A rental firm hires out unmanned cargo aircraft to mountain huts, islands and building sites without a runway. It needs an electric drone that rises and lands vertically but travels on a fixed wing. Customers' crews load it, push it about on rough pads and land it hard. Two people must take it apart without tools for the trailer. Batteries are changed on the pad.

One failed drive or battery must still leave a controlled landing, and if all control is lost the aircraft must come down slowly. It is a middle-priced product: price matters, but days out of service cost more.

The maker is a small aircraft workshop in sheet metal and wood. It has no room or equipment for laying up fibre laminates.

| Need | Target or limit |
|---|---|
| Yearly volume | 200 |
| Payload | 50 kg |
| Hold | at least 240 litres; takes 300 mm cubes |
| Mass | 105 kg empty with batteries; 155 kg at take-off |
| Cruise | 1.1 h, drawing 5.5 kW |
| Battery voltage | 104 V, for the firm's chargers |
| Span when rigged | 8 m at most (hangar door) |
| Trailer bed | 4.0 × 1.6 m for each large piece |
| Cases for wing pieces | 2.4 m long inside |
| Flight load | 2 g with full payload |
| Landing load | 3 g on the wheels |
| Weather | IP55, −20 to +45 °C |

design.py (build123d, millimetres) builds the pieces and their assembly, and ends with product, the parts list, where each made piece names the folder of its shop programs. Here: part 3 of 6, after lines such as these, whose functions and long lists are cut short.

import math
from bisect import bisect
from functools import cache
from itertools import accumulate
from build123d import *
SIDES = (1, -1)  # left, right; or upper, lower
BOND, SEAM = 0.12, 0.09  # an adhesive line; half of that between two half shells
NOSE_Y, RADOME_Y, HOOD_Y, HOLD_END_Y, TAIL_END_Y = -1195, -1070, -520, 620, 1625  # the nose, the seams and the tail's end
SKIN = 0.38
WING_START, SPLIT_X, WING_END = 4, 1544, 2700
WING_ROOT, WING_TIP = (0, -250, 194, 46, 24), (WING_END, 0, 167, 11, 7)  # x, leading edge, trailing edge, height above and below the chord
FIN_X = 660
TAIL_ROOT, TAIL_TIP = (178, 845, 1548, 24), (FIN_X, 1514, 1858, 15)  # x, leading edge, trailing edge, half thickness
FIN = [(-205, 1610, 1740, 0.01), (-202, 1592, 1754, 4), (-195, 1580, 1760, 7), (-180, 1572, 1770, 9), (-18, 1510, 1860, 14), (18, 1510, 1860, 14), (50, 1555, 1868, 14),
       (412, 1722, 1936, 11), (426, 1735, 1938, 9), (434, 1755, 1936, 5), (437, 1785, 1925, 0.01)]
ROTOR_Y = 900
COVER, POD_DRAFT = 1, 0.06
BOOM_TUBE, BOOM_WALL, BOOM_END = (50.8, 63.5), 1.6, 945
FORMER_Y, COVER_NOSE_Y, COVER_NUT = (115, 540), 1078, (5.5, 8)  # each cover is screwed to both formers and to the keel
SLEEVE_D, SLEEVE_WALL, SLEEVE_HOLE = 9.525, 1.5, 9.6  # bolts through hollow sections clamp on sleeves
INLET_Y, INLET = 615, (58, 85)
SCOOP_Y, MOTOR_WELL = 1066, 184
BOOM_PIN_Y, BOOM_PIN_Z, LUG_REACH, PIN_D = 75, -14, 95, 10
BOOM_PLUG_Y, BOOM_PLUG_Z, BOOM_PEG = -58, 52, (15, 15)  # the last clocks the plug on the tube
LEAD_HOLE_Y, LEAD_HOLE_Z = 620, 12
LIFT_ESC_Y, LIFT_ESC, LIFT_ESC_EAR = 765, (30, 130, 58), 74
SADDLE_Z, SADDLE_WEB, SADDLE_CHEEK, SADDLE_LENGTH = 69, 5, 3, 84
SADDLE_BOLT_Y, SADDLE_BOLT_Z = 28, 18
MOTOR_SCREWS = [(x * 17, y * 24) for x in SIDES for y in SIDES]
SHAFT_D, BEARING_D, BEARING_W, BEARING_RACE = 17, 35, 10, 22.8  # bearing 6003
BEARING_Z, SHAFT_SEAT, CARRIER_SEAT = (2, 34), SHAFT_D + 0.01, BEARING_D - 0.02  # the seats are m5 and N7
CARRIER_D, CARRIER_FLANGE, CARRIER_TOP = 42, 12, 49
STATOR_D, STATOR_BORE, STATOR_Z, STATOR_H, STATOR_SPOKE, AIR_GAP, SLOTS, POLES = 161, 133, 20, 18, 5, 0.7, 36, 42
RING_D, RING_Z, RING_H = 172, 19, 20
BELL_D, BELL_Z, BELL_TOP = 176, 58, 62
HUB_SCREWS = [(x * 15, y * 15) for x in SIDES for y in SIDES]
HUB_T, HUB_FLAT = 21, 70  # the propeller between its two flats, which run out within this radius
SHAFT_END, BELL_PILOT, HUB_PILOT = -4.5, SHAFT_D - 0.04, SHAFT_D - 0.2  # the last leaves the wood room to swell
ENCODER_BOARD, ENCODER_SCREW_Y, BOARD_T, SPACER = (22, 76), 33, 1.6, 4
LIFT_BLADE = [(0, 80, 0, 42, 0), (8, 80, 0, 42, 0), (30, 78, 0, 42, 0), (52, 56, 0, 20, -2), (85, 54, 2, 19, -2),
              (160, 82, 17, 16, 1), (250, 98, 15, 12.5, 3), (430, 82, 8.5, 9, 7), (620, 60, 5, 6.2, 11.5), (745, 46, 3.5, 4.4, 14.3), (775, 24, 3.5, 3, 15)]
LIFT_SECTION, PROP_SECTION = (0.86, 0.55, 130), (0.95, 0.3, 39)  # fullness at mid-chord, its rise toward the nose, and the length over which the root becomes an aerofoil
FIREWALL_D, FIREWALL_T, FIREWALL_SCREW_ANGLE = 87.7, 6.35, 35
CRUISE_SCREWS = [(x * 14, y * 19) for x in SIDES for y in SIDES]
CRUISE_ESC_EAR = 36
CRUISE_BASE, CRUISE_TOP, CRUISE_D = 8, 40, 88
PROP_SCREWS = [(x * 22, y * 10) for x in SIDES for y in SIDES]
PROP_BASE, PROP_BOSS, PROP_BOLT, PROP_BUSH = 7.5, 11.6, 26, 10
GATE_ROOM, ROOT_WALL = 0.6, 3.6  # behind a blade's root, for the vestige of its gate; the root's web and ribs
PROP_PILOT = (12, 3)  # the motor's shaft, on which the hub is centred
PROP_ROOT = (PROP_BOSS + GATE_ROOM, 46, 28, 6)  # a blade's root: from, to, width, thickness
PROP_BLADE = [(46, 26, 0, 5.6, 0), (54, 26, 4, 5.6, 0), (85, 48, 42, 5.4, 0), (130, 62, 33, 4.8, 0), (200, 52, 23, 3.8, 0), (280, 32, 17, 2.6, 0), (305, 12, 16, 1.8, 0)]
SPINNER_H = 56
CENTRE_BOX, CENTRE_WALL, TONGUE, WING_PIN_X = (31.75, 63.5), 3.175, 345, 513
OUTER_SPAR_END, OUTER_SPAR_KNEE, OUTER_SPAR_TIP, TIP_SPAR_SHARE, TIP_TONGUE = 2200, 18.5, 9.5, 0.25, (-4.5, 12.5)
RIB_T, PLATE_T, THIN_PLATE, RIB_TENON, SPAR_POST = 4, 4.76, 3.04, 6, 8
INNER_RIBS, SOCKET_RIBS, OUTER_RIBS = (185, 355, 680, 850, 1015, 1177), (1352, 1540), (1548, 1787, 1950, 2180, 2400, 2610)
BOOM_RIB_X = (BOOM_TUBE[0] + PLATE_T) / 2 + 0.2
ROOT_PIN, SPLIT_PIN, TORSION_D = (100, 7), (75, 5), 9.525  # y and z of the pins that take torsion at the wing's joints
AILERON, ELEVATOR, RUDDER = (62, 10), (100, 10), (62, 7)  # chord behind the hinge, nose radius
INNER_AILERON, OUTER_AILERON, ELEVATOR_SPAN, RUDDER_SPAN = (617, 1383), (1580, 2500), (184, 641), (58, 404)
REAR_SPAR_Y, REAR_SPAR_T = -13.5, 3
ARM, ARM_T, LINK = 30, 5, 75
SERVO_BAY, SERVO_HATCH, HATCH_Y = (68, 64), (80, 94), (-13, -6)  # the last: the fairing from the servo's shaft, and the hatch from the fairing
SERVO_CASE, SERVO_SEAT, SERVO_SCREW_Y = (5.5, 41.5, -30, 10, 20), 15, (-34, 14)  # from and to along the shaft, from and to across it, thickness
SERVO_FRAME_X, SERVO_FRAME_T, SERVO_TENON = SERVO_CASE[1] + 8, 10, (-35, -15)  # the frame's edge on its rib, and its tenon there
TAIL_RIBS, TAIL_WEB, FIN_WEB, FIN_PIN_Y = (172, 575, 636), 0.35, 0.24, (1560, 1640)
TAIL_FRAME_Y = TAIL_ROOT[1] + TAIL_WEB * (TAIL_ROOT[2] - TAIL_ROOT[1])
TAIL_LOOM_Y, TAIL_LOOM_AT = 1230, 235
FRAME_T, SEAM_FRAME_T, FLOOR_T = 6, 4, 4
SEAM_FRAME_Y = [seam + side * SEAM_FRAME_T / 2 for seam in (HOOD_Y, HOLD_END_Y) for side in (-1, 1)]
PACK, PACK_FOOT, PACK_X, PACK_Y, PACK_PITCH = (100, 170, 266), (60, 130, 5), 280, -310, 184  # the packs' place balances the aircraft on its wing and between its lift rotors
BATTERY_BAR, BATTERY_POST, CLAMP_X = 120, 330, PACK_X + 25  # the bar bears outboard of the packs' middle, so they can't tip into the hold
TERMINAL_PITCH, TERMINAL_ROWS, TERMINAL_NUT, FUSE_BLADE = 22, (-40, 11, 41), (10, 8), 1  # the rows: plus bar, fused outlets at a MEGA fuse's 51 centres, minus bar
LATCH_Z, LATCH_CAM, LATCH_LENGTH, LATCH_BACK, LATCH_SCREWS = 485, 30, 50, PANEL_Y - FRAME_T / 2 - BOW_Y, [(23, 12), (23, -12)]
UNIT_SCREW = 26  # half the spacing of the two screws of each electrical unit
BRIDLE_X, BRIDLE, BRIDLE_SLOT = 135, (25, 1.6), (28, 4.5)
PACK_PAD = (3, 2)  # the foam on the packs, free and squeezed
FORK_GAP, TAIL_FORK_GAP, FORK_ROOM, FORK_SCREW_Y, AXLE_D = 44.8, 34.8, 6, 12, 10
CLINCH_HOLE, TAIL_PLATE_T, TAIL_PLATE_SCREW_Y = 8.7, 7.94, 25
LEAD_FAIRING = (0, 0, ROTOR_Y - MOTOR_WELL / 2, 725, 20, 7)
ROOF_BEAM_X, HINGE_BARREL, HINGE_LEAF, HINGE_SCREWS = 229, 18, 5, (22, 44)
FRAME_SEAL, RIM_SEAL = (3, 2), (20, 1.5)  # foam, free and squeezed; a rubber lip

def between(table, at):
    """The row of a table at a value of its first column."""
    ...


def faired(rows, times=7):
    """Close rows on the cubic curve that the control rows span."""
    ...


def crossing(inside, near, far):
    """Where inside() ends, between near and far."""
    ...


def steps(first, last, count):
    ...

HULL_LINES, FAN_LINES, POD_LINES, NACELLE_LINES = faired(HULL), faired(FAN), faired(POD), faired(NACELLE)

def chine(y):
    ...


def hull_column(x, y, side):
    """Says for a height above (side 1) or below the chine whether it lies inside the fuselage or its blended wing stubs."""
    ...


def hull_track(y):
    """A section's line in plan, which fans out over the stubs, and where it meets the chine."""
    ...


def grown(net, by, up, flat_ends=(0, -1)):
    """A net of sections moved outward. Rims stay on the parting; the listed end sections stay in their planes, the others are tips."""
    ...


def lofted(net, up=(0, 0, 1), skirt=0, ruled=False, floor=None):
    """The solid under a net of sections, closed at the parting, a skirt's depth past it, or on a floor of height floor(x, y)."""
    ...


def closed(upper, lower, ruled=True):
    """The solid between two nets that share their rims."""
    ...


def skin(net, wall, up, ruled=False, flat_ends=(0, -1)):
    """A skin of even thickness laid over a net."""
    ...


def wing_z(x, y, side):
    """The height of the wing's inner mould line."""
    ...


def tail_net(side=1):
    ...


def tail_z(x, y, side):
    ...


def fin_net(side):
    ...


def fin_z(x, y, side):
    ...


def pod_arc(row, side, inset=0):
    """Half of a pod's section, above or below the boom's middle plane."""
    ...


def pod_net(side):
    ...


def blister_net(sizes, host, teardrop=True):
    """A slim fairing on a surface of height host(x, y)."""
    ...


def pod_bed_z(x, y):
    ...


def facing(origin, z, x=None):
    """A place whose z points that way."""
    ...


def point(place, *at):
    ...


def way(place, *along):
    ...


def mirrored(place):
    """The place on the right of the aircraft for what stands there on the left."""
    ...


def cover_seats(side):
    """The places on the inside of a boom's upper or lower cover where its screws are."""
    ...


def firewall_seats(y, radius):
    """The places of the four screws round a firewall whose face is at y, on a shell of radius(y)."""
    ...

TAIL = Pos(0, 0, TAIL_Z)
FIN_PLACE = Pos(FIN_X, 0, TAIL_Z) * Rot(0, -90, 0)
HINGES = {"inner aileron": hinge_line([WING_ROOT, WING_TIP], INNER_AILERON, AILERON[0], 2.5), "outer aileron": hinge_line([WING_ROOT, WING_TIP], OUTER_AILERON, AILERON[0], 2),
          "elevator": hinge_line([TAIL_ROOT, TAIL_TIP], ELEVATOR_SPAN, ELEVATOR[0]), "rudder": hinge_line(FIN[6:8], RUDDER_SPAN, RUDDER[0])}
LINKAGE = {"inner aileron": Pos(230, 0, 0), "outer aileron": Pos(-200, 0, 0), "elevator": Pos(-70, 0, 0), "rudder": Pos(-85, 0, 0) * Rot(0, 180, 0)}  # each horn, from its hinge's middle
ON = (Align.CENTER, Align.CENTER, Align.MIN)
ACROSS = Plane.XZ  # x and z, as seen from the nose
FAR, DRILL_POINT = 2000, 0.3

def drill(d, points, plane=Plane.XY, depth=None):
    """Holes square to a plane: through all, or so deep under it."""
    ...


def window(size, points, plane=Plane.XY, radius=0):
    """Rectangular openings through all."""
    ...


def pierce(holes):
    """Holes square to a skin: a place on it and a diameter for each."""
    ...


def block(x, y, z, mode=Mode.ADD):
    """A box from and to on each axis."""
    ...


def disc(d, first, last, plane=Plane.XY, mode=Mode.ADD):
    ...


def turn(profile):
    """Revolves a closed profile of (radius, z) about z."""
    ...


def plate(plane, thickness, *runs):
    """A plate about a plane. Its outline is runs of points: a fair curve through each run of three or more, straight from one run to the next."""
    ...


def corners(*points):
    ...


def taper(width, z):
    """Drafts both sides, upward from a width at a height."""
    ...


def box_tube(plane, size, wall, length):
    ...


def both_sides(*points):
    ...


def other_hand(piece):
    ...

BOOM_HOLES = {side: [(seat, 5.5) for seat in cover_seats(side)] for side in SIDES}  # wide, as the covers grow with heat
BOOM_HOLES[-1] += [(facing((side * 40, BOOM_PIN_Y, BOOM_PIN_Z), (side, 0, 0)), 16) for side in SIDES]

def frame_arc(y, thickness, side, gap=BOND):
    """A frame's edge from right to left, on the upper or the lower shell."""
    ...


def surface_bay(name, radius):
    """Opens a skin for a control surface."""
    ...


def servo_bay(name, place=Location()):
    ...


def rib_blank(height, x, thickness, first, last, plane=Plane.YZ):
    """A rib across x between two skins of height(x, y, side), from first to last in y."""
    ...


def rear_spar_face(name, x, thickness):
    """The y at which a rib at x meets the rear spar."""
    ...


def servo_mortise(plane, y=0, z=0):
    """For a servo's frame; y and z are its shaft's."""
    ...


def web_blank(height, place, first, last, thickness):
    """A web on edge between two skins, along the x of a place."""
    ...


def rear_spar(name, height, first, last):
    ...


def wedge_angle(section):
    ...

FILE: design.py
def horn_place(section):
    """The horn on a surface's lower face, from the hinge."""
    return Rot(wedge_angle(section), 0, 0) * facing((0, 0, -section[1] - 0.1), (1, 0, 0))


def make_push_rod():
    with BuildPart() as link:
        with BuildSketch(Plane.YZ) as outline:
            Rectangle(LINK, 5)
            with Locations(*both_sides((LINK / 2, 0))):
                Circle(5)
            fillet(outline.vertices().filter_by(lambda v: abs(v.Y) > 1), 6)
        extrude(amount=PLATE_T / 2, both=True)
        drill(4.1, both_sides((LINK / 2, 0)), Plane.YZ)
    return link.part


SERVO_FRAME_BACK = LINK + REAR_SPAR_Y - REAR_SPAR_T / 2 - 0.1


def make_servo_frame():
    """About the servo's shaft; its back is bonded to the rear spar, and its front is tenoned into a rib."""
    faces = (-SERVO_FRAME_T / 2, SERVO_FRAME_T / 2)
    with BuildPart() as frame:
        block((SERVO_SEAT, SERVO_FRAME_X), (SERVO_SCREW_Y[0] - 5, SERVO_FRAME_BACK), faces)
        block((SERVO_FRAME_X, SERVO_FRAME_X + RIB_T + 0.5), SERVO_TENON, faces)
        block((0, SERVO_CASE[1] + 0.5), (SERVO_CASE[2] - 0.3, SERVO_CASE[3] + 0.3), (-9, 9), Mode.SUBTRACT)
        window((22, 30), [(SERVO_SEAT + 17, SERVO_FRAME_BACK - 21)], radius=5)
        drill(3, [(y, 0) for y in SERVO_SCREW_Y], Plane((SERVO_SEAT, 0, 0), (0, 1, 0), (-1, 0, 0)), 10)
    return frame.part


def make_servo_hatch():
    """It is taped on and follows the skin, but is drawn flat"""
    with BuildPart() as hatch:
        with BuildSketch():
            with Locations((0, HATCH_Y[1])):
                RectangleRounded(*SERVO_HATCH, 10)
        extrude(amount=SKIN)
        window((23, 38), [(0, -HATCH_Y[0])], radius=4)
    return hatch.part


def scoop_body(wall=0):
    with BuildPart(mode=Mode.PRIVATE) as scoop:
        with BuildSketch(Plane.YZ) as side:
            Polygon((-62 + 2 * wall, -9), (24 + wall, -9), (24 + wall, 28 - wall), (-20 + wall / 2, 28 - wall), align=None)
            fillet(side.vertices().group_by(Axis.Y)[-1].sort_by(Axis.X)[0], 30 - wall)
        extrude(amount=20, both=True)
        taper(29 - 2 * wall, -9)
        fillet(scoop.edges().filter_by(lambda e: e.center().Z > 0 and e.center().Y < 20 and abs(e.center().X) > 1), 4 - wall)
        split(bisect_by=Plane.XY.offset(1))
    return scoop.part


def make_servo_fairing():
    """A scoop over a servo's arm, open aft."""
    with BuildPart() as fairing:
        add(scoop_body())
        add(scoop_body(1.2), mode=Mode.SUBTRACT)
    return fairing.part


# ================================================================ tail
@cache
def tailplane_half():
    """The same pressing serves above and below."""
    fin = closed(*(grown(fin_net(side)[3:7], SKIN + BOND, (0, 0, side)) for side in SIDES)).moved(TAIL.inverse() * FIN_PLACE)
    hinge, length, sweep = HINGES["elevator"]
    edge = lambda x: (x, (p := point(hinge, 0, -0.85 * ELEVATOR[1], 0)).Y + (x - p.X) * math.tan(math.radians(sweep)))
    with BuildPart() as half:
        add(skin(tail_net(), SKIN, (0, 0, 1), True))
        with BuildSketch() as bays:
            Polygon(edge(ELEVATOR_SPAN[0] - 4), edge(FIN_X + 20), (FIN_X + 20, FAR), (ELEVATOR_SPAN[0] - 4, FAR), align=None)
            fillet(bays.vertices().sort_by(Axis.Y)[0], 3.5)
            mirror(about=Plane.YZ)
        extrude(amount=FAR, both=True, mode=Mode.SUBTRACT)
        add([fin, fin.mirror(Plane.YZ)], mode=Mode.SUBTRACT)
    return half.part


def make_tailplane_top_skin():
    with BuildPart() as half:
        add(tailplane_half())
        window((90, 26), [(0, TAIL_LOOM_Y)], radius=12)
    return half.part


def make_tailplane_bottom_skin():
    with BuildPart() as half:
        add(tailplane_half())
        for turned in (0, 180):
            servo_bay("elevator", Rot(0, turned, 0))
    return half.part


def tail_rib(x):
    with BuildPart() as rib:
        rib_blank(tail_z, x, FRAME_T, between([TAIL_ROOT, TAIL_TIP], max(x, TAIL_ROOT[0]))[1] + 10, rear_spar_face("elevator", x, FRAME_T))
        if x > TAIL_ROOT[0]:
            drill(TORSION_D + 0.25, [(y, 0) for y in FIN_PIN_Y], Plane.YZ)
        drill(10 if x > TAIL_ROOT[0] else 24, [(sum(FIN_PIN_Y) / 2 if x > TAIL_ROOT[0] else TAIL_LOOM_Y + 10, 0)], Plane.YZ)
    return rib.part


def make_tail_root_rib():
    return tail_rib(TAIL_RIBS[0])


def make_tail_pin_rib():
    return tail_rib(TAIL_RIBS[1])


def make_tail_tip_rib():
    return tail_rib(TAIL_RIBS[2])


def web_line(rows, share, first, last):
    """The place and length of a web at that share of a surface's chord."""
    a, b = (Vector(x, lead + share * (trail - lead)) for x, lead, trail, *_ in (between(rows, first), between(rows, last)))
    return facing(a, (0, 0, 1), b - a), (b - a).length


TAIL_SPAR, FIN_SPAR = web_line([TAIL_ROOT, TAIL_TIP], TAIL_WEB, TAIL_ROOT[0] + 3, TAIL_RIBS[1] - 6), web_line(FIN[6:8], FIN_WEB, FIN[6][0] + 2, FIN[7][0] - 2)
TIP_SPAR = web_line([WING_ROOT, WING_TIP], TIP_SPAR_SHARE, OUTER_RIBS[3] + THIN_PLATE / 2 + 0.3, WING_END - 26)


def make_tip_spar():
    """Its tongue laps the outer spar through two ribs; from there to the winglet it is as deep as the wing, and bonded to both skins."""
    with BuildPart() as spar:
        web_blank(wing_z, TIP_SPAR[0], 0, TIP_SPAR[1], PLATE_T)
        block((OUTER_RIBS[2] - OUTER_RIBS[3] - 10, 1), (-PLATE_T / 2, PLATE_T / 2), TIP_TONGUE)
        window((60, 9), [(x, 3) for x in steps(130, 430, 4)], ACROSS, 4)
    return spar.part


def servo_rib_place(name):
    """Beside a tail servo's shaft, with x running aft."""
    place = HINGES[name][0] * LINKAGE[name]
    return facing(point(place, -SERVO_FRAME_X - RIB_T / 2 - 0.1, -LINK, 0), (0, 0, 1), way(place, 0, 1, 0))


def servo_rib(name, height):
    with BuildPart() as rib:
        web_blank(height, servo_rib_place(name), SERVO_TENON[0] - 9, SERVO_FRAME_BACK, RIB_T)
        servo_mortise(ACROSS)
    return rib.part


def make_elevator_servo_rib():
    return servo_rib("elevator", tail_z)


def make_rudder_servo_rib():
    return servo_rib("rudder", fin_z)


def make_tail_spar():
    with BuildPart() as spar:
        web_blank(tail_z, TAIL_SPAR[0], 0, TAIL_SPAR[1], FRAME_T)
        window((90, 16), [(TAIL_LOOM_AT + k * 130, 0) for k in (-1, 0, 1, 2)], ACROSS, 7)
    return spar.part


def make_tail_centre_spar():
    half = TAIL_RIBS[0] - FRAME_T / 2 - 0.1
    with BuildPart() as spar:
        web_blank(tail_z, Pos(0, TAIL_FRAME_Y, 0), -half, half, FRAME_T)
    return spar.part


def make_tail_rear_spar():
    return rear_spar("elevator", tail_z, -HINGES["elevator"][1] / 2 - 12, HINGES["elevator"][1] / 2 - 12)


def fin_skin(side):
    with BuildPart() as half:
        add(skin(fin_net(side), SKIN, (0, 0, side), True, ()))
        surface_bay("rudder", RUDDER[1])
        if side > 0:
            servo_bay("rudder")
            drill(10.5, [(0, y) for y in steps(*FIN_PIN_Y, 2)])
    return half.part


def make_left_fin_inner_skin():
    return fin_skin(1)


def make_left_fin_outer_skin():
    return fin_skin(-1)


def make_right_fin_inner_skin():
    return other_hand(fin_skin(1))


def make_right_fin_outer_skin():
    return other_hand(fin_skin(-1))


def make_fin_root_rib():
    """Lies on its side."""
    with BuildPart() as rib:
        rib_blank(fin_z, 0, 12.7, FIN_PIN_Y[0] - 25, FIN_PIN_Y[1] + 70, Plane.XY)
        window((48, 18), [(FIN_PIN_Y[1] + 40, 0)], radius=6)
        drill(9.6, [(y, 0) for y in FIN_PIN_Y], ACROSS)
        drill(10, [(sum(FIN_PIN_Y) / 2, 0)], ACROSS)
        window((18, 13), [(sum(FIN_PIN_Y) / 2, 0)], radius=6)  # the rudder servo's lead turns up here
    return rib.part


def make_fin_spar():
    with BuildPart() as spar:
        web_blank(fin_z, FIN_SPAR[0], 0, FIN_SPAR[1], RIB_T)
    return spar.part


def make_fin_rear_spar():
    return rear_spar("rudder", fin_z, -HINGES["rudder"][1] / 2 - 4, HINGES["rudder"][1] / 2 + 2)


def dowel(length):
    with BuildPart() as pin:
        Cylinder(TORSION_D / 2, length, align=ON)
        chamfer(pin.edges().filter_by(GeomType.CIRCLE), 1)
    return pin.part


def make_joint_pin():
    """For the fins and the wings' roots."""
    return dowel(100)


def make_torsion_pin():
    return dowel(32)


# ================================================================ booms
def boom_cover(side):
    with BuildPart() as cover:
        add(skin(pod_net(side), COVER, (0, 0, side), flat_ends=(0,)))
        with BuildSketch() as well:
            if side > 0:
                Polygon((-52, ROTOR_Y + 60), (52, ROTOR_Y + 60), (0, SCOOP_Y + 12), align=None)
                fillet(well.vertices().sort_by(Axis.Y)[-1], 9)
            with Locations((0, ROTOR_Y)):
                Circle(MOTOR_WELL / 2)
        extrude(amount=FAR, both=True, mode=Mode.SUBTRACT)
        if side > 0:
            window(INLET, [(0, INLET_Y)], radius=8.5)
            window((2 * BOOM_RIB_X + 8, 2 * LUG_REACH + 16), [(0, 0)], radius=8.5)
        pierce(BOOM_HOLES[side])
    return cover.part


def make_upper_boom_cover():
    return boom_cover(1)


def make_lead_fairing():
    """The blister between an upper lift motor and the wing."""
    with BuildPart() as fairing:
        add(lofted(blister_net(LEAD_FAIRING, pod_bed_z)[2:-2], floor=pod_bed_z))
    return fairing.part


def make_lower_boom_cover():
    return boom_cover(-1)


BOOM_BOLTS = [(ROTOR_Y + y * SADDLE_BOLT_Y, z * SADDLE_BOLT_Z) for y in SIDES for z in SIDES] + [(LIFT_ESC_Y + y * LIFT_ESC_EAR, 0) for y in SIDES]


def make_boom_tube():
    with BuildPart() as tube:
        box_tube(ACROSS, BOOM_TUBE, BOOM_WALL, 2 * BOOM_END)
        drill(PIN_D + 0.1, both_sides((BOOM_PIN_Y, BOOM_PIN_Z)), Plane.YZ)
        drill(SLEEVE_HOLE, both_sides(*BOOM_BOLTS), Plane.YZ)
        drill(22, both_sides((LEAD_HOLE_Y, LEAD_HOLE_Z)), Plane.YZ)
        drill(25, [(0, BOOM_PLUG_Y)], Plane.XY.offset(BOOM_TUBE[1] / 2), 10)
        drill(5, [(BOOM_PEG[0], BOOM_PLUG_Y + BOOM_PEG[1])], Plane.XY.offset(BOOM_TUBE[1] / 2), 10)
    return tube.part


def boom_former(y):
    row = between(POD_LINES, y - RIB_T / 2)
    with BuildPart() as former:
        plate(ACROSS, RIB_T, *([(p.X, p.Z) for p in pod_arc(row, side, BOND)][::side] for side in SIDES))
        window([size + 0.3 for size in BOOM_TUBE], [(0, 0)], ACROSS)
        window((COVER_NUT[0] + 0.2, 2 * COVER_NUT[1] + 2), [(0, z) for z in row[2:4]], ACROSS)
    return former.part


def make_boom_former():
    return boom_former(FORMER_Y[0])


def make_pod_former():
    return boom_former(FORMER_Y[1])


def make_pod_keel():
    """Splits the scoop and carries the covers' noses; its tab goes into the boom's tube."""
    start, tab = ROTOR_Y + MOTOR_WELL / 2 + 2, BOOM_TUBE[1] / 2 - BOOM_WALL - BOND
    rows = [row for row in POD_LINES[::24] if row[0] > start and row[1] > 12]
    edge = lambda side: [(y - BOND, (top if side > 0 else bottom) * (1 - (RIB_T / 2 / wide) ** n) ** (1 / n) + side * (SEAM - BOND)) for y, wide, top, bottom, n in rows]
    step = [(rows[0][0], 50), (BOOM_END, 36), (BOOM_END, tab), (BOOM_END - 12, tab)]
    with BuildPart() as keel:
        plate(Plane.YZ, RIB_T, edge(1), edge(-1)[::-1], *corners(*[(y, -z) for y, z in step], *step[::-1]))
        with Locations(*(cover_seats(side)[-1] for side in SIDES)):
            Box(2 * RIB_T, COVER_NUT[0] + 0.2, 2 * COVER_NUT[1] + 1, mode=Mode.SUBTRACT)
    return keel.part


# ================================================================ lift drives
SADDLE_HALF = BOOM_TUBE[0] / 2 + 0.05
SADDLE_SECTION = [(side * x, z) for side in SIDES for x, z in [(SADDLE_HALF, -SADDLE_WEB), (SADDLE_HALF, 8 - SADDLE_Z), (SADDLE_HALF + SADDLE_CHEEK, 8 - SADDLE_Z), (SADDLE_HALF + SADDLE_CHEEK, 0)][::side]]


def make_motor_saddle():
    with BuildPart() as saddle:
        plate(ACROSS, SADDLE_LENGTH, *corners(*SADDLE_SECTION))
        drill(CARRIER_D + 0.5, [(0, 0)])
        drill(5.5, MOTOR_SCREWS)
        drill(3, [(0, side * ENCODER_SCREW_Y) for side in SIDES])
        drill(6.4, both_sides((SADDLE_BOLT_Y, SADDLE_BOLT_Z - SADDLE_Z)), Plane.YZ)
        drill(25, [(0, -27)], Plane.YZ)
    return saddle.part


CIRCLIP_Z, CIRCLIP_GROOVE = BEARING_Z[1] + BEARING_W, (37, 1.6)
CARRIER_OUTSIDE = [(CARRIER_D / 2 - 0.5, -3), (CARRIER_D / 2, -2.5), (CARRIER_D / 2, 0), (35, 0), (35, CARRIER_FLANGE), (CARRIER_D / 2, CARRIER_FLANGE), (CARRIER_D / 2, CARRIER_TOP - 0.8), (CARRIER_D / 2 - 0.8, CARRIER_TOP)]
CARRIER_BORE = [(BEARING_D / 2 + 0.6, CARRIER_TOP), (CARRIER_SEAT / 2, CARRIER_TOP - 0.6), (CARRIER_SEAT / 2, BEARING_Z[0]), (15.5, BEARING_Z[0]), (15.5, -3)]


def make_stator_carrier():
    """Seats for two bearings 6003, and a groove for a circlip DIN 472 35 x 1.5."""
    with BuildPart() as carrier:
        turn(CARRIER_OUTSIDE + CARRIER_BORE)
        disc(CIRCLIP_GROOVE[0], CIRCLIP_Z, CIRCLIP_Z + CIRCLIP_GROOVE[1], mode=Mode.SUBTRACT)
        drill(5.5, MOTOR_SCREWS)
    return carrier.part


def spacer(bore, d):
    with BuildPart() as ring:
        disc(d, 0, BEARING_Z[1] - BEARING_Z[0] - BEARING_W)
        drill(bore, [(0, 0)])
    return ring.part


def make_inner_bearing_spacer():
    return spacer(SHAFT_D + 0.3, 21)


def make_outer_bearing_spacer():
    return spacer(31, BEARING_D - 0.3)


SHAFT_THREAD, SHAFT_RELIEF, SHAFT_FLANGE, SHAFT_TOP = 16, (14.6, 0.6, 2.6), (53, 6), BELL_TOP + 6  # M16 x 1; the relief's diameter, from and to
SHAFT_COLLAR, SEAT_FILLET = 21, 0.3  # the upper bearing's shoulder; the largest radius that its ring clears
SHAFT_WAIST, WAIST_RADIUS = (SHAFT_D, CIRCLIP_Z + 1.3, BELL_Z - SHAFT_FLANGE[1]), 3  # diameter, from and to
SHAFT_FOOT = [(SHAFT_THREAD / 2 - 0.8, SHAFT_END), (SHAFT_THREAD / 2, SHAFT_END + 0.8), (SHAFT_THREAD / 2, SHAFT_RELIEF[2]), (SHAFT_SEAT / 2, SHAFT_RELIEF[2] + 0.8), (SHAFT_SEAT / 2, CIRCLIP_Z),
              (SHAFT_COLLAR / 2, CIRCLIP_Z), (SHAFT_COLLAR / 2, SHAFT_WAIST[2]), (SHAFT_FLANGE[0] / 2, SHAFT_WAIST[2])]
SHAFT_HEAD = [(SHAFT_FLANGE[0] / 2, BELL_Z), (BELL_PILOT / 2, BELL_Z), (BELL_PILOT / 2, BELL_TOP), (HUB_PILOT / 2, BELL_TOP + 1), (HUB_PILOT / 2, SHAFT_TOP - 0.8), (HUB_PILOT / 2 - 0.8, SHAFT_TOP)]
MAGNET, MAGNET_POCKET, SHAFT_BORE = (6, 2.5), (6.1, 0.3), (10, 60)  # the encoder's magnet stands clear of the steel, which would short its field; the bore is for lightness


def make_rotor_shaft():
    """Aged to H1075. The round waist leads the rotor's bending past the bearing's shoulder into the flange."""
    waist, first, last = SHAFT_WAIST
    with BuildPart() as shaft:
        with BuildSketch(Plane.XZ) as half:
            Polygon((0, SHAFT_END), *SHAFT_FOOT, *SHAFT_HEAD, (0, SHAFT_TOP), align=None)
            fillet(half.vertices().sort_by_distance((SHAFT_SEAT / 2, CIRCLIP_Z))[0], SEAT_FILLET)
            with Locations((waist / 2, first)):
                RectangleRounded(SHAFT_FLANGE[0], last - first, WAIST_RADIUS, align=Align.MIN, mode=Mode.SUBTRACT)
        revolve(axis=Axis.Z)
        disc(SHAFT_D + 1, *SHAFT_RELIEF[1:], mode=Mode.SUBTRACT)
        disc(*SHAFT_RELIEF)
        disc(MAGNET_POCKET[0], SHAFT_END, SHAFT_END + MAGNET_POCKET[1], mode=Mode.SUBTRACT)
        disc(SHAFT_BORE[0], SHAFT_TOP - SHAFT_BORE[1], SHAFT_TOP, mode=Mode.SUBTRACT)
        drill(6, HUB_SCREWS)
    return shaft.part


BELL_VENTS = [(50 * math.cos(t), 50 * math.sin(t)) for t in steps(0, 2 * math.pi, 8)[:-1]]
RING_SEAT = RING_D / 2 + 0.03
BELL_INSIDE = [(SHAFT_D / 2 + 0.5, BELL_Z), (68, BELL_Z), (RING_SEAT - 1, 46), (RING_SEAT - 1, RING_Z + RING_H), (RING_SEAT, RING_Z + RING_H), (RING_SEAT, RING_Z - 1.5), (RING_SEAT + 0.5, RING_Z - 2)]
BELL_OUTSIDE = [(BELL_D / 2, RING_Z - 2), (BELL_D / 2, 47), (67, BELL_TOP)]


def make_motor_bell():
    with BuildPart() as bell:
        turn([*BELL_INSIDE, *BELL_OUTSIDE, (SHAFT_D / 2, BELL_TOP), (SHAFT_D / 2, BELL_Z + 0.5)])
        drill(6.4, HUB_SCREWS)
        drill(25, BELL_VENTS)
    return bell.part


def make_hub_cap():
    with BuildPart() as cap:
        disc(66, 0, THIN_PLATE)
        drill(6.6, HUB_SCREWS)
    return cap.part


def blade_net(rows, hand, side, section=PROP_SECTION, radii=()):
    """The upper or lower face of a blade along y that turns anticlockwise (hand 1) or clockwise seen from above, and lifts."""
    lines, net, (middle, nose, root) = faired(rows), [], section
    for radius in radii or steps(rows[0][0], rows[-1][0], 30):
        _, chord, angle, thick, rise = between(lines, radius)
        camber, lean, arc = 0.04 * chord * math.tanh(3 * (radius - rows[0][0]) / root) ** 2, nose * math.tanh(2 * radius / root) ** 2, []
        for t in steps(0, math.pi, 12):
            along = -math.cos(t)
            p = Vector(along * chord / 2, 0, camber * (1 - along ** 2) + side * thick / 2 * math.sin(t) * (middle - lean * along)).rotate(Axis.Y, angle)
            arc.append(Vector(hand * p.X, radius, p.Z + rise))
        net.append(arc)
    return net


def blade_root(root, bolt_y, bolt_d):
    first, last, wide, thick = root
    lean = thick / 2 * math.tan(math.radians(3))
    with BuildPart() as tang:
        plate(ACROSS.offset(-(first + last) / 2), last - first, *corners(*[(side * x, side * z) for side in SIDES for x, z in ((wide / 2 - lean, -thick / 2), (wide / 2, 0), (wide / 2 - lean, thick / 2))]))
        with BuildSketch(Plane.YZ):
            Polygon((first, 0), (first + lean, -thick), (last + 1, -thick), (last + 1, thick), (first + lean, thick), align=None)
        extrude(amount=wide, both=True, mode=Mode.INTERSECT)
        with BuildSketch(*(Plane.XY.offset(side * thick / 2) for side in SIDES)):
            with Locations((0, last - 1.5)):
                RectangleRounded(wide - 2 * ROOT_WALL, last - first - ROOT_WALL - 1.5, 1.5, align=(Align.CENTER, Align.MAX))
            with Locations((0, bolt_y)):
                Circle(bolt_d / 2 + ROOT_WALL, mode=Mode.SUBTRACT)
                Rectangle(wide, ROOT_WALL, mode=Mode.SUBTRACT)
        extrude(amount=(thick - ROOT_WALL) / 2, both=True, mode=Mode.SUBTRACT)
        drill(bolt_d + 0.2, [(0, bolt_y)])
    return tang.part


def blade(rows, hand, *root):
    with BuildPart() as whole:
        add(closed(blade_net(rows, hand, 1), blade_net(rows, hand, -1), ruled=False))
        add(blade_root(*root))
    return whole.part


def lift_propeller_body(hand):
    """Both blades and the swell between them; the sections lie closest at the hub and the tips."""
    radii = [LIFT_BLADE[-1][0] * (t - 0.11 * math.sin(2 * math.pi * t)) for t in steps(0, 1, 36)]
    halves = [blade_net(LIFT_BLADE, hand, side, LIFT_SECTION, radii) for side in SIDES]
    return closed(*([[Vector(-p.X, -p.Y, p.Z) for p in arc[::-1]] for arc in net[:0:-1]] + net for net in halves), ruled=False)


def lift_propeller(hand):
    with BuildPart() as propeller:
        add(lift_propeller_body(hand))
        for side in SIDES:
            block((-FAR, FAR), (-HUB_FLAT, HUB_FLAT), sorted((side * HUB_T / 2, side * FAR)), Mode.SUBTRACT)
        drill(SHAFT_D, [(0, 0)])
        drill(6.4, HUB_SCREWS)
    return propeller.part


def make_lift_propeller_ccw():
    return lift_propeller(1)


def make_lift_propeller_cw():
    return lift_propeller(-1)


def make_encoder_board():
    with BuildPart() as board:
        Box(*ENCODER_BOARD, BOARD_T, align=ON)
        drill(3.2, [(0, side * ENCODER_SCREW_Y) for side in SIDES])
    return board.part


# ================================================================ cruise drives
def make_cruise_firewall():
    with BuildPart() as wall:
        disc(FIREWALL_D, -FIREWALL_T, 0)
        drill(4.5, CRUISE_SCREWS)
        drill(4, both_sides((CRUISE_ESC_EAR, 0)))
        drill(12, [(0, 0), (0, 34), (0, -34)])  # the phase leads, and cooling air
        drill(10, both_sides((17, 32), (17, -32)))
        for seat in firewall_seats(0, lambda y: FIREWALL_D / 2):
            drill(3, [(0, 0)], Plane(Rot(90, 0, 0) * seat), 11)
    return wall.part


def make_propeller_hub():
    with BuildPart() as hub:
        disc(CRUISE_D, 0, PROP_BASE)
        with BuildSketch():
            Rectangle(PROP_ROOT[2] + 4, 2 * PROP_BOSS)
        extrude(amount=PROP_BASE + PROP_ROOT[3])
        drill(4.5, PROP_SCREWS)
        drill(5, [(0, side * PROP_BOLT) for side in SIDES])
        drill(4, [(0, 0)])
        disc(PROP_PILOT[0], 0, PROP_PILOT[1] + 0.5, mode=Mode.SUBTRACT)
    return hub.part


def make_propeller_clamp():
    with BuildPart() as clamp:
        with BuildSketch():
            SlotCenterToCenter(2 * PROP_BOLT - 6, 24, rotation=90)
        extrude(amount=THIN_PLATE)
        drill(5.3, [(0, y * PROP_BOLT) for y in (-1, 0, 1)])
    return clamp.part


def make_propeller_blade_ccw():
    return blade(PROP_BLADE, 1, PROP_ROOT, PROP_BOLT, PROP_BUSH)


def make_propeller_blade_cw():
    return blade(PROP_BLADE, -1, PROP_ROOT, PROP_BOLT, PROP_BUSH)


SPINNER_SEAT = PROP_ROOT[3] + THIN_PLATE


def spinner_body():
    with BuildPart(mode=Mode.PRIVATE) as body:
        with BuildSketch(Plane.XZ):
            Ellipse(CRUISE_D / 2, SPINNER_H)
            with Locations((0, 0.3)):
                Rectangle(CRUISE_D, FAR, align=Align.MIN, mode=Mode.INTERSECT)
            Polygon((0, SPINNER_SEAT + 3), (4, SPINNER_SEAT + 3), (4.8, SPINNER_H), (0, SPINNER_H), align=None, mode=Mode.SUBTRACT)
        revolve(axis=Axis.Z)
    return body.part


def make_spinner():
    with BuildPart() as spinner:
        add(spinner_body())
        with BuildSketch(Plane.XZ):
            Ellipse(CRUISE_D / 2 - 1.6, SPINNER_H - 1.6)
            Polygon((0, 0), (CRUISE_D, 0), (CRUISE_D, SPINNER_H), (6.2, SPINNER_H), (5.5, SPINNER_SEAT), (0, SPINNER_SEAT), align=None, mode=Mode.INTERSECT)
        revolve(axis=Axis.Z, mode=Mode.SUBTRACT)
        block((-PROP_ROOT[2] / 2 - 0.5, PROP_ROOT[2] / 2 + 0.5), (-FAR, FAR), (0, PROP_ROOT[3] + 0.6), Mode.SUBTRACT)
        drill(4.5, [(0, 0)])
    return spinner.part


# ================================================================ standard parts
CAP_HEADS = {3: (5.5, 2.5), 4: (7, 3), 5: (8.5, 4), 6: (10, 5)}  # ISO 4762: head, key
LOCK_NUTS = {3: (5.5, 2.4, 4), 4: (7, 3.2, 5), 6: (10, 5.2, 7), 8: (13, 4.8, 6.8)}  # flats, hexagon, height

def hexagon(flats, first, last, mode=Mode.ADD):
    with BuildSketch(Plane.XY.offset(first)) as outline:
        RegularPolygon(flats / 2, 6, major_radius=False)
    extrude(outline.sketch, amount=last - first, mode=mode)


def make_cap_screw(d, length):
    head, key = CAP_HEADS[d]
    with BuildPart() as screw:
        turn([(0, -length), (0.4 * d, -length), (d / 2, 0.1 * d - length), (d / 2, 0), (head / 2, 0), (head / 2, 0.9 * d), (0.45 * head, d), (0, d)])
        hexagon(key, 0.45 * d, d, Mode.SUBTRACT)
    return screw.part


def make_button_screw(d, length):
    head, high = {3: 5.7, 6: 10.5}[d], 0.55 * d  # ISO 7380
    with BuildPart() as screw:
        turn([(0, -length), (0.4 * d, -length), (d / 2, 0.1 * d - length), (d / 2, 0), (head / 2, 0), (head / 2, 0.15 * high), (0.45 * head, 0.4 * high), (0.24 * head, high), (0, high)])
        hexagon(d / 1.5, 0.2 * d, d, Mode.SUBTRACT)
    return screw.part


def make_clinch_nut():
    with BuildPart() as nut:
        turn([(3, -0.9), (CLINCH_HOLE / 2, -0.9), (CLINCH_HOLE / 2, 0), (5.5, 0), (5.5, 4), (3, 4)])
    return nut.part


def make_standoff(d, flats, length):
    with BuildPart() as nut:
        hexagon(flats, -length, 0)
        drill(d, [(0, 0)])
    return nut.part


TERMINAL_WASHER, TERMINAL_REACH = 1.5, 10.5


def make_terminal_screw():
    """From the underside of its captive washer, which is drawn pressed flat."""
    with BuildPart() as screw:
        add(make_cap_screw(6, TERMINAL_REACH + TERMINAL_WASHER).moved(Pos(0, 0, TERMINAL_WASHER)))
        disc(14, 0, TERMINAL_WASHER)
    return screw.part


def make_tapping_screw():
    with BuildPart() as screw:
        turn([(0, -16), (0.4, -16), (2.1, -12.6), (2.1, 0), (4, 0), (4, 2), (2.6, 3.4), (0, 3.4)])
        for size in ((4, 1), (1, 4)):
            with Locations((0, 0, 3.4)):
                Box(*size, 3.6, mode=Mode.SUBTRACT)
    return screw.part


def make_shoulder_screw(d, length, thread, reach, head):
    with BuildPart() as screw:
        disc(thread, -reach, 0)
        disc(d, 0, length)
        disc(head, length, length + 0.7 * d)
        hexagon(d / 2, length + 0.3 * d, length + d, Mode.SUBTRACT)
    return screw.part


def make_lock_nut(d):
    flats, body, high = LOCK_NUTS[d]
    with BuildPart() as nut:
        hexagon(flats, 0, body)
        disc(0.9 * flats, body, high)
        drill(d, [(0, 0)])
    return nut.part


def make_ring(bore, d, high):
    with BuildPart() as ring:
        disc(d, 0, high)
        if bore:
            drill(bore, [(0, 0)])
    return ring.part


def make_cable_bush(d, length):
    r = d / 2
    with BuildPart() as bush:
        turn([(r - 1, -length), (r - 0.1, -length), (r - 0.1, 0), (r + 1.5, 0), (r + 1.5, 1), (r - 1, 1)])
    return bush.part


def make_bearing_ring(bore, d):
    with BuildPart() as ring:
        add(make_ring(bore, d, BEARING_W))
        chamfer(ring.edges().filter_by(GeomType.CIRCLE), 0.3)
    return ring.part


def make_shaft_nut():
    with BuildPart() as nut:
        add(make_ring(SHAFT_THREAD, 22.5, 5))
        with PolarLocations(11.25, 4):
            Box(3, 3, 20, mode=Mode.SUBTRACT)
    return nut.part


def make_circlip():
    with BuildPart() as clip:
        disc(37, 0, 1.5)
        drill(31.6, [(0, -0.7)])
        with Locations(*both_sides((5.9, -14.5))):
            Cylinder(2.5, 1.5, align=ON)
        window((6.8, 20), [(0, -15)])
        drill(2.5, both_sides((5.9, -14.5)))
    return clip.part


def make_battery_post():
    with BuildPart() as rod:
        disc(6, -BATTERY_POST, 0)
    return rod.part


def make_knurled_nut():
    with BuildPart() as nut:
        turn([(3, 0), (6, 0), (6, 10), (12, 10), (12, 15), (3, 15)])
    return nut.part


def make_thumb_screw():
    with BuildPart() as screw:
        turn([(0, -16), (2, -16), (2.5, -15.5), (2.5, 0), (5, 0), (5, 7.5), (10, 7.5), (10, 11.5), (0, 11.5)])
    return screw.part


# ================================================================ bought units
def make_lift_stator():
    top = STATOR_Z + STATOR_H
    with BuildPart() as stator:
        disc(STATOR_D, STATOR_Z, top)
        disc(STATOR_D - 6, STATOR_Z - 4, top + 4)  # end windings
        drill(STATOR_BORE, [(0, 0)])
        with BuildSketch(Plane.XY.offset(STATOR_Z)):
            with PolarLocations(50, 6):
                Rectangle(36, 7)
        extrude(amount=STATOR_SPOKE)
        disc(70, CARRIER_FLANGE, STATOR_Z + STATOR_SPOKE)
        with BuildSketch():
            with PolarLocations(STATOR_D / 2, SLOTS):
                Rectangle(22, 2)
        extrude(amount=FAR, mode=Mode.SUBTRACT)
        drill(CARRIER_D + 0.1, [(0, 0)])
        disc(CARRIER_D + 1.5, 0, CARRIER_FLANGE + 0.6, mode=Mode.SUBTRACT)
        drill(5, MOTOR_SCREWS)
    return stator.part


def make_magnet_ring():
    with BuildPart() as ring:
        disc(RING_D, RING_Z, RING_Z + RING_H)
        chamfer(ring.edges().filter_by(GeomType.CIRCLE), 0.6)
        with BuildSketch():
            Circle(STATOR_D / 2 + AIR_GAP)
            with PolarLocations(STATOR_D / 2, POLES):
                Rectangle(6.4, 2)
        extrude(amount=FAR, mode=Mode.SUBTRACT)
    return ring.part


def make_lift_controller():
    high, long, wide = LIFT_ESC
    with BuildPart() as unit:
        Box(wide, long, high, align=ON)
        Box(16, 2 * LIFT_ESC_EAR + 12, 4, align=ON)
        with Locations(*[(x, 0, high) for x in steps(-24, 24, 8)]):
            Box(3.6, FAR, 20, mode=Mode.SUBTRACT)
        drill(4.5, [(0, side * LIFT_ESC_EAR) for side in SIDES])
    return unit.part


def make_cruise_stator():
    with BuildPart() as stator:
        disc(60, 0, CRUISE_BASE + 1)
        disc(80, CRUISE_BASE + 1, CRUISE_TOP - 7)
        drill(10.1, [(0, 0)])
        drill(4, CRUISE_SCREWS, Plane.XY.offset(12), 12)
    return stator.part


def make_cruise_bell():
    with BuildPart() as bell:
        turn([(0, 2), (5, 2), (5, CRUISE_TOP - 6.5), (40.6, CRUISE_TOP - 6.5), (40.6, CRUISE_BASE), (CRUISE_D / 2, CRUISE_BASE), (CRUISE_D / 2, CRUISE_TOP), (0, CRUISE_TOP)])
        disc(PROP_PILOT[0] - 0.02, CRUISE_TOP, CRUISE_TOP + PROP_PILOT[1])
        chamfer(bell.edges().sort_by(Axis.Z)[-1], 0.5)
        drill(4, PROP_SCREWS)
    return bell.part


def make_cruise_controller():
    with BuildPart() as unit:
        Box(56, 26, 52, align=ON)
        Box(2 * CRUISE_ESC_EAR + 10, 14, 6, align=ON)
        with Locations(*[(x, side * 13, 36) for x in steps(-21, 21, 7) for side in SIDES]):
            Box(3, 8, 52, mode=Mode.SUBTRACT)
        drill(4.5, both_sides((CRUISE_ESC_EAR, 0)))
    return unit.part


def make_servo_case():
    first, last, front, back, thick = SERVO_CASE
    with BuildPart() as case:
        block((first, last), (front, back), (-thick / 2, thick / 2))
        block((SERVO_SEAT - 2.5, SERVO_SEAT), (SERVO_SCREW_Y[0] - 4, SERVO_SCREW_Y[1] + 4), (-8, 8))
        drill(3.4, [(y, 0) for y in SERVO_SCREW_Y], Plane.YZ)
        disc(6.1, first, first + 6, Plane.YZ, Mode.SUBTRACT)
    return case.part


def make_servo_arm():
    with BuildPart() as arm:
        with BuildSketch(Plane.YZ):
            Circle(6)
            with Locations((0, -ARM / 2)):
                SlotCenterToCenter(ARM, 9, rotation=90)
        extrude(amount=ARM_T / 2, both=True)
        disc(6, 0, SERVO_CASE[0] + 5.9, Plane.YZ)
        drill(3, [(0, -ARM)], Plane.YZ)
    return arm.part


def make_wheel(d, wide, gap):
    with BuildPart() as wheel:
        Cylinder(d / 2, wide)
        fillet(wheel.edges().filter_by(GeomType.CIRCLE), 0.45 * wide)
        for side in SIDES:
            disc(0.5 * d, *sorted((side * 6, side * wide)), mode=Mode.SUBTRACT)
        Cylinder(12, gap - 0.8)
        drill(AXLE_D + 0.1, [(0, 0)])
    return wheel.part


def make_plug(size, sign):
    """Half of a blind-mate connector, from its mating face along x."""
    with BuildPart() as half:
        block(sorted((0, sign * size[0])), (-size[1] / 2, size[1] / 2), (-size[2] / 2, size[2] / 2))
        with BuildSketch(Plane.YZ):
            Trapezoid(size[1] - 5 - sign * 0.3, size[2] - 5 - sign * 0.3, 80)  # keyed
        extrude(amount=-6 if sign > 0 else -6.3, mode=Mode.ADD if sign > 0 else Mode.SUBTRACT)
    return half.part


BOOM_STEM_Z = BOOM_TUBE[1] / 2 - 3


def make_boom_plug():
    """Its leads leave the end of its stem, and go down the tube's hole ahead of it."""
    with BuildPart() as plug:
        block((-20, 20), (-20, 20), (BOOM_TUBE[1] / 2, BOOM_PLUG_Z))
        block((-17, 17), (-17, 14), (BOOM_PLUG_Z, BOOM_PLUG_Z + 6))
        chamfer(plug.edges().group_by(Axis.Z)[-1], 2)
        disc(24.8, BOOM_STEM_Z, BOOM_TUBE[1] / 2)
        disc(4.9, BOOM_STEM_Z, BOOM_TUBE[1] / 2, Plane((*BOOM_PEG, 0)))
    return plug.part


def make_boom_socket():
    """Its insert floats 1.5 each way in the housing, but is drawn as one with it"""
    half = BOOM_RIB_X - PLATE_T / 2 - 0.1
    with BuildPart() as socket:
        block((-half, half), (-20, 20), (BOOM_PLUG_Z, BOOM_PLUG_Z + 16))
        block((-17.3, 17.3), (-17.3, 14.3), (0, BOOM_PLUG_Z + 6.3), Mode.SUBTRACT)
    return socket.part


PACK_PLUG = ((-24, 24), (-80, -56))


def make_battery_pack():
    with BuildPart() as pack:
        Box(*PACK, align=ON)
        Box(*PACK_FOOT, align=(Align.CENTER, Align.CENTER, Align.MAX))
        fillet(pack.edges().filter_by(Axis.Z), 8)
        block((-10, 10), (-54, 30), (PACK[2], PACK[2] + 26))
        window((72, 19), [(-12, PACK[2] + 9.5)], Plane.YZ, 6)  # the handle
        block(*PACK_PLUG, (PACK[2], PACK[2] + 20))
    return pack.part


def make_bolted_fuse():
    half = (TERMINAL_ROWS[1] - TERMINAL_ROWS[0]) / 2
    with BuildPart() as fuse:
        Box(16, 2 * half + 17, FUSE_BLADE, align=ON)
        block((-9.5, 9.5), (-14.5, 14.5), (-2.5, 8))
        drill(6.4, [(0, side * half) for side in SIDES])
    return fuse.part


def make_latch_body():
    """About the cam's hub; x runs out to the key's hole in the shell."""
    with BuildPart() as body:
        block((2.1, LATCH_LENGTH - 7.1), (-8, LATCH_BACK), (-8, 8))
        block((15, 31), (LATCH_BACK - 10, LATCH_BACK), (-17, 17))
        drill(8.1, [(0, 0)], Plane.YZ)
        drill(4, LATCH_SCREWS, ACROSS.offset(9 - LATCH_BACK), 9)
    return body.part


def make_latch_cam():
    with BuildPart() as cam:
        with BuildSketch(Plane.YZ):
            with Locations((0, 3 - LATCH_CAM / 2)):
                SlotOverall(LATCH_CAM + 6, 12, rotation=90)
        extrude(amount=2, both=True)
        disc(8, 0, LATCH_LENGTH, Plane.YZ)
        disc(14, LATCH_LENGTH - 7, LATCH_LENGTH, Plane.YZ)
        block((LATCH_LENGTH - 6, LATCH_LENGTH), (-3, 3), (-3, 3), Mode.SUBTRACT)
    return cam.part


def make_bridle_sling():
    (wide, thick), inside = BRIDLE, (CENTRE_BOX[0] + 2 * FRAME_T, CENTRE_BOX[1])
    with BuildPart() as sling:
        with BuildSketch(Plane.YZ):
            RectangleRounded(*(size + 2 * thick for size in inside), thick)
            Rectangle(*inside, mode=Mode.SUBTRACT)
        extrude(amount=wide / 2, both=True)
    return sling.part


def make_unit(long, wide, high, can=0):
    """An electrical unit with two tapped holes in its base."""
    with BuildPart() as unit:
        Box(long, wide, 10 if can else high, align=ON)
        fillet(unit.edges().filter_by(Axis.Z), 5)
        if can:
            disc(can, 0, high)
            with Locations(*[(side * 12, 0, high) for side in SIDES]):
                Cylinder(4, 10, align=ON)
        drill(4, both_sides((UNIT_SCREW, 0)), Plane.XY.offset(9), 9)
    return unit.part


def make_eared_box(size, bolt_x, drop):
    """A box that hangs on a frame by two ears; z points away from the frame."""
    with BuildPart() as case:
        block((-size[0] / 2, size[0] / 2), (-drop - size[2] / 2, size[2] / 2 - drop), (10, size[1]))
        fillet(case.edges().filter_by(Axis.Y), 8)
        block((-60, 60), (-14, 14), (0, 10))
        for side in SIDES:
            block(sorted((side * (size[0] / 2 - 20), side * (bolt_x + 10))), (-14, 14), (0, 3))
            block(sorted((side * (size[0] / 2 - 20), side * (size[0] / 2 - 8))), (-14, 14), (0, 11))
        drill(6.6, both_sides((bolt_x, 0)))
    return case.part


def make_stop_button():
    with BuildPart() as button:
        turn([(0, -32), (8, -32), (8, 0), (11, 0), (11, 5), (7, 5), (7, 12), (15, 12), (15, 18), (10, 22), (0, 22)])
    return button.part


def make_skin_fitting(*profile):
    """A round unit on the skin, with a stem through it."""
    with BuildPart() as unit:
        turn([(0, -14), (5, -14), (5, 0), *profile, (0, profile[-1][1])])
    return unit.part


def make_air_probe(lean):
    with BuildPart() as probe:
        add(make_skin_fitting((11, 0), (11, 2)))
        with BuildSketch():
            Ellipse(3, 8)
        extrude(amount=52)
        with Locations(Pos(0, 0, 52) * Rot(90 - lean, 0, 0)):
            Cylinder(5, 36)
            Cone(5, 2, 95, align=ON)
    return probe.part


def make_wind_vane():
    with BuildPart() as vane:
        add(make_skin_fitting((12, 0), (12, 2), (4, 8), (3, 52)))
        plate(Plane.YZ, 3, *corners((-32, 48), (8, 44), (40, 88), (26, 88), (-2, 55), (-32, 54)))
    return vane.part


def make_hinge_leaf(fixed):
    """A leaf of a friction pivot: the fixed one has the cartridge, the other the shaft."""
    foot = 0 if fixed else HINGE_LEAF + 0.5
    with BuildPart() as leaf:
        block((0, HINGE_SCREWS[1] + 7), (-7, 7), (foot, foot + HINGE_LEAF))
        disc(HINGE_BARREL, -26 if fixed else HINGE_LEAF + 0.05, foot + HINGE_LEAF)
        disc(10.04 if fixed else 10, -24, HINGE_LEAF + 1, mode=Mode.SUBTRACT if fixed else Mode.ADD)
        drill(4, [(x, 0) for x in HINGE_SCREWS])
    return leaf.part


def make_frame_seal():
    with BuildPart() as seal:
        plate(ACROSS, SEAM_FRAME_T - 0.2, *(frame_arc(SEAM_FRAME_Y[0], SEAM_FRAME_T, 1, gap)[::side] for gap, side in zip((0, FRAME_SEAL[0]), SIDES)))
    return seal.part


def make_rim_seal():
    """Its foot is bonded inside the nose's rim; its lip, upright when free, is drawn as the hood bends it in"""
    half = [Vector(hull_track(y)[1], y, chine(y)) for t in steps(0, 1, 24)[1:] for y in [NOSE_Y + (HOOD_Y - 6 - NOSE_Y) * t * t]]
    rim, sections = [Vector(-p.X, p.Y, p.Z) for p in half[::-1]] + half, []
    inside = lambda p: hull_column(p.X, p.Y, 1 if p.Z > chine(p.Y) else -1)(abs(p.Z - chine(p.Y)))
    for before, here, after in zip(rim[:1] + rim, rim, rim[1:] + rim[-1:]):
        out = (after - before).cross(Vector(0, 0, 1)).normalized()
        wall = [p + out * (crossing(lambda t: inside(p + out * t), -40, 0) - BOND) for k in (-1, 0, 1) for p in [here + Vector(0, 0, k * RIM_SEAL[0] / 2)]]
        sections.append(Wire.make_polygon(wall + [p - out * RIM_SEAL[1] for p in wall[::-1]]))
    with BuildPart() as seal:
        add(Solid.make_loft(sections, True))
    return seal.part


def make_battery_pad():
    with BuildPart() as pad:
        Box(BATTERY_BAR, 25, PACK_PAD[0], align=ON)
        drill(7, [(0, 0)])
    return pad.part


CLIP_EYE = 15.5


def make_cable_clip():
    with BuildPart() as clip:
        Box(16, 16, 2, align=ON)
        disc(29, -3, 3, Plane((0, 0, CLIP_EYE), (1, 0, 0), (0, 1, 0)))
        drill(26, [(0, CLIP_EYE)], ACROSS)
    return clip.part


# ================================================================ layout: where each copy stands, what holds it, and the order of assembly
PLACES, BODIES, JOINS, JOINTS, LOOPS, DRIVES, CABLES = {}, {"airframe": []}, [], [], [], [], []
UP, DOWN, AFT, AHEAD = Vector(0, 0, 1), Vector(0, 0, -1), Vector(0, 1, 0), Vector(0, -1, 0)
HAND = {1: "left", -1: "right"}
LATCHES = [word + " hood latch" for word in HAND.values()]
FLIP, ABOUT, ROLL = Rot(180, 0, 0), Rot(0, 0, 180), Rot(0, 180, 0)
POWER, SIGNAL = "orange rubber", "black rubber"


def numbers(vector):
    return [round(v, 5) for v in vector]


def handed(side, place, turn=Location()):
    """A place on the left, or its twin on the right, where a piece that serves both sides is turned over."""
    return place if side > 0 else mirrored(place) * turn


def put(piece, place, body=None, glue=()):
    PLACES.setdefault(piece, []).append(place)
    copy = f"{piece}-{len(PLACES[piece])}"
    if body:
        BODIES.setdefault(body, []).append(copy)
    bond(copy, *glue)
    return copy


def place_of(copy):
    piece, number = copy.rsplit("-", 1)
    return PLACES[piece][int(number) - 1]


def bond(copy, *others):
    JOINS.extend([copy, other, "glue"] for other in others)


def step(order, copies, come=None, travel=0):
    order.append({"put": copies, "from": numbers(come), "travel": travel} if come else {"put": copies})


def fit(order, piece, place, come=None, travel=0, body=None, glue=()):
    copy = put(piece, place, body, glue)
    step(order, [copy], come, travel)
    return copy


def fasten(order, piece, places, travel, body=None, glue=()):
    """Screws, nuts or pins that go in along their own axes. Screws in tapped metal carry a polyamide locking patch, which isn't drawn"""
    step(order, [put(piece, place, body, glue) for place in places], way(places[0], 0, 0, 1), travel)


def on_washers(order, d, screw, places, travel):
    """Screws whose heads would otherwise bear on plywood or plastic."""
    fasten(order, f"Large washer M{d}", places, travel)
    fasten(order, screw, [place * Pos(0, 0, {3: 0.8, 4: 1}[d]) for place in places], travel)


def bolt(order, d, length, places, grip, travel=0):
    fasten(order, f"Cap screw M{d}x{length}", places, travel or length + 150)
    fasten(order, f"Lock nut M{d}", [place * Pos(0, 0, -grip) * FLIP for place in places], travel or 150)


def pin(order, piece, places, grip):
    """A transport joint, closed by hand."""
    for name, seats, travel in ((piece, places, round(grip) + 30), ("Knurled nut", [place * Pos(0, 0, -grip) * FLIP for place in places], 30)):
        fasten(order, name, seats, travel)


def group(order, name, built, come, travel):
    order.append({"group": name, "steps": built})
    step(order, ["@" + name], come, travel)


def hinge(name, place, axis, on="airframe", **more):
    JOINTS.append({"name": name, "type": "hinge", "on": on, "moves": name, "at": numbers(place.position), "axis": numbers(way(place, *axis)), **more})


def cable(d, finish, *points, side=1, on_hood=0):
    """A lead through points given for the left side; the last ones may lie on the hood."""
    points = [Vector(side * p.X, p.Y, p.Z) for p in map(Vector, points)]
    legs = [b - a for a, b in zip(points, points[1:])]
    ways = [legs[0], *(a / a.length ** 2 + b / b.length ** 2 for a, b in zip(legs, legs[1:])), legs[-1]]
    bodies = ["airframe"] * (len(points) - on_hood) + ["hood"] * on_hood
    CABLES.append({"d": d, "finish": finish, "through": [[body, numbers(p), numbers(w.normalized())] for body, p, w in zip(bodies, points, ways)]})


def grommet(order, d, place, wall):
    """Its "glue" stands for the barbs with which it snaps in"""
    fit(order, f"Cable grommet {d} mm", place, way(place, 0, 0, 1), 20, glue=[wall])


def along(place, *points):
    return [point(place, *p) for p in points]


def lift_motor(name, base):
    """An outrunner on its saddle, with bearings and parking encoder; gives its steps."""
    order, out, at = [], way(base, 0, 0, 1), lambda z, x=0, y=0: base * Pos(x, y, z)
    carrier = fit(order, "Stator carrier", base)
    races = []
    for z in BEARING_Z:
        races.append([put("Bearing outer ring", at(z)), put("Bearing inner ring", at(z), name)])
        step(order, races[-1], out, 60)
        if z == BEARING_Z[0]:
            fit(order, "Outer bearing spacer", at(z + BEARING_W), out, 50)
            fit(order, "Inner bearing spacer", at(z + BEARING_W), out, 50, name)
    JOINS.append([fit(order, "Bore circlip", at(CIRCLIP_Z + 0.05), out, 20), carrier, "snap"])
    stator = fit(order, "Lift motor stator", base, out, 50)
    fit(order, "Motor saddle", base, -out, 20)
    fasten(order, "Cap screw M5x25", [at(-SADDLE_WEB, *p) * FLIP for p in MOTOR_SCREWS], 90)
    rotor = []
    bell = fit(rotor, "Motor bell", base, body=name)
    ring = fit(rotor, "Lift motor magnet ring", base, -out, 40, name, [bell])
    shaft = fit(rotor, "Rotor shaft", base, -out, 60, name, [bell])
    fit(rotor, "Encoder magnet", at(SHAFT_END + MAGNET_POCKET[1] - MAGNET[1]), -out, 10, name, [shaft])
    group(order, name + " bell", rotor, out, 70)
    for outer, inner in races:
        JOINS.extend([[outer, carrier, "press"], [inner, shaft, "press"]])
    fasten(order, "Shaft nut", [at(BEARING_Z[0]) * FLIP], 70, name)
    seats = [at(-SADDLE_WEB, 0, side * ENCODER_SCREW_Y) * FLIP for side in SIDES]
    fasten(order, "Board spacer", seats, 60)
    fit(order, "Encoder board", at(-SADDLE_WEB - SPACER - BOARD_T), -out, 60)
    fasten(order, "Cap screw M3x10", [seat * Pos(0, 0, SPACER + BOARD_T) for seat in seats], 70)
    hinge(name, at(STATOR_Z), (0, 0, 1))
    DRIVES.append({"joint": name, "by": [stator, ring], "rated": 16, "peak": 25, "speed": 2400 * 6})
    return order


def lift_rotor(order, name, base, hand):
    """A propeller on the shaft's pilot, which four screws clamp between the motor's bell and a cap."""
    out, top = way(base, 0, 0, 1), base * Pos(0, 0, BELL_TOP + HUB_T)
    fit(order, "Lift propeller CCW" if hand > 0 else "Lift propeller CW", top * Pos(0, 0, -HUB_T / 2) * (ROLL if out.Z < 0 else Location()), out, 200, name)
    fit(order, "Hub cap", top, out, 50, name)
    fasten(order, "Cap screw M6x35", [top * Pos(*p, THIN_PLATE) for p in HUB_SCREWS], 60, name)


SPIN = {}
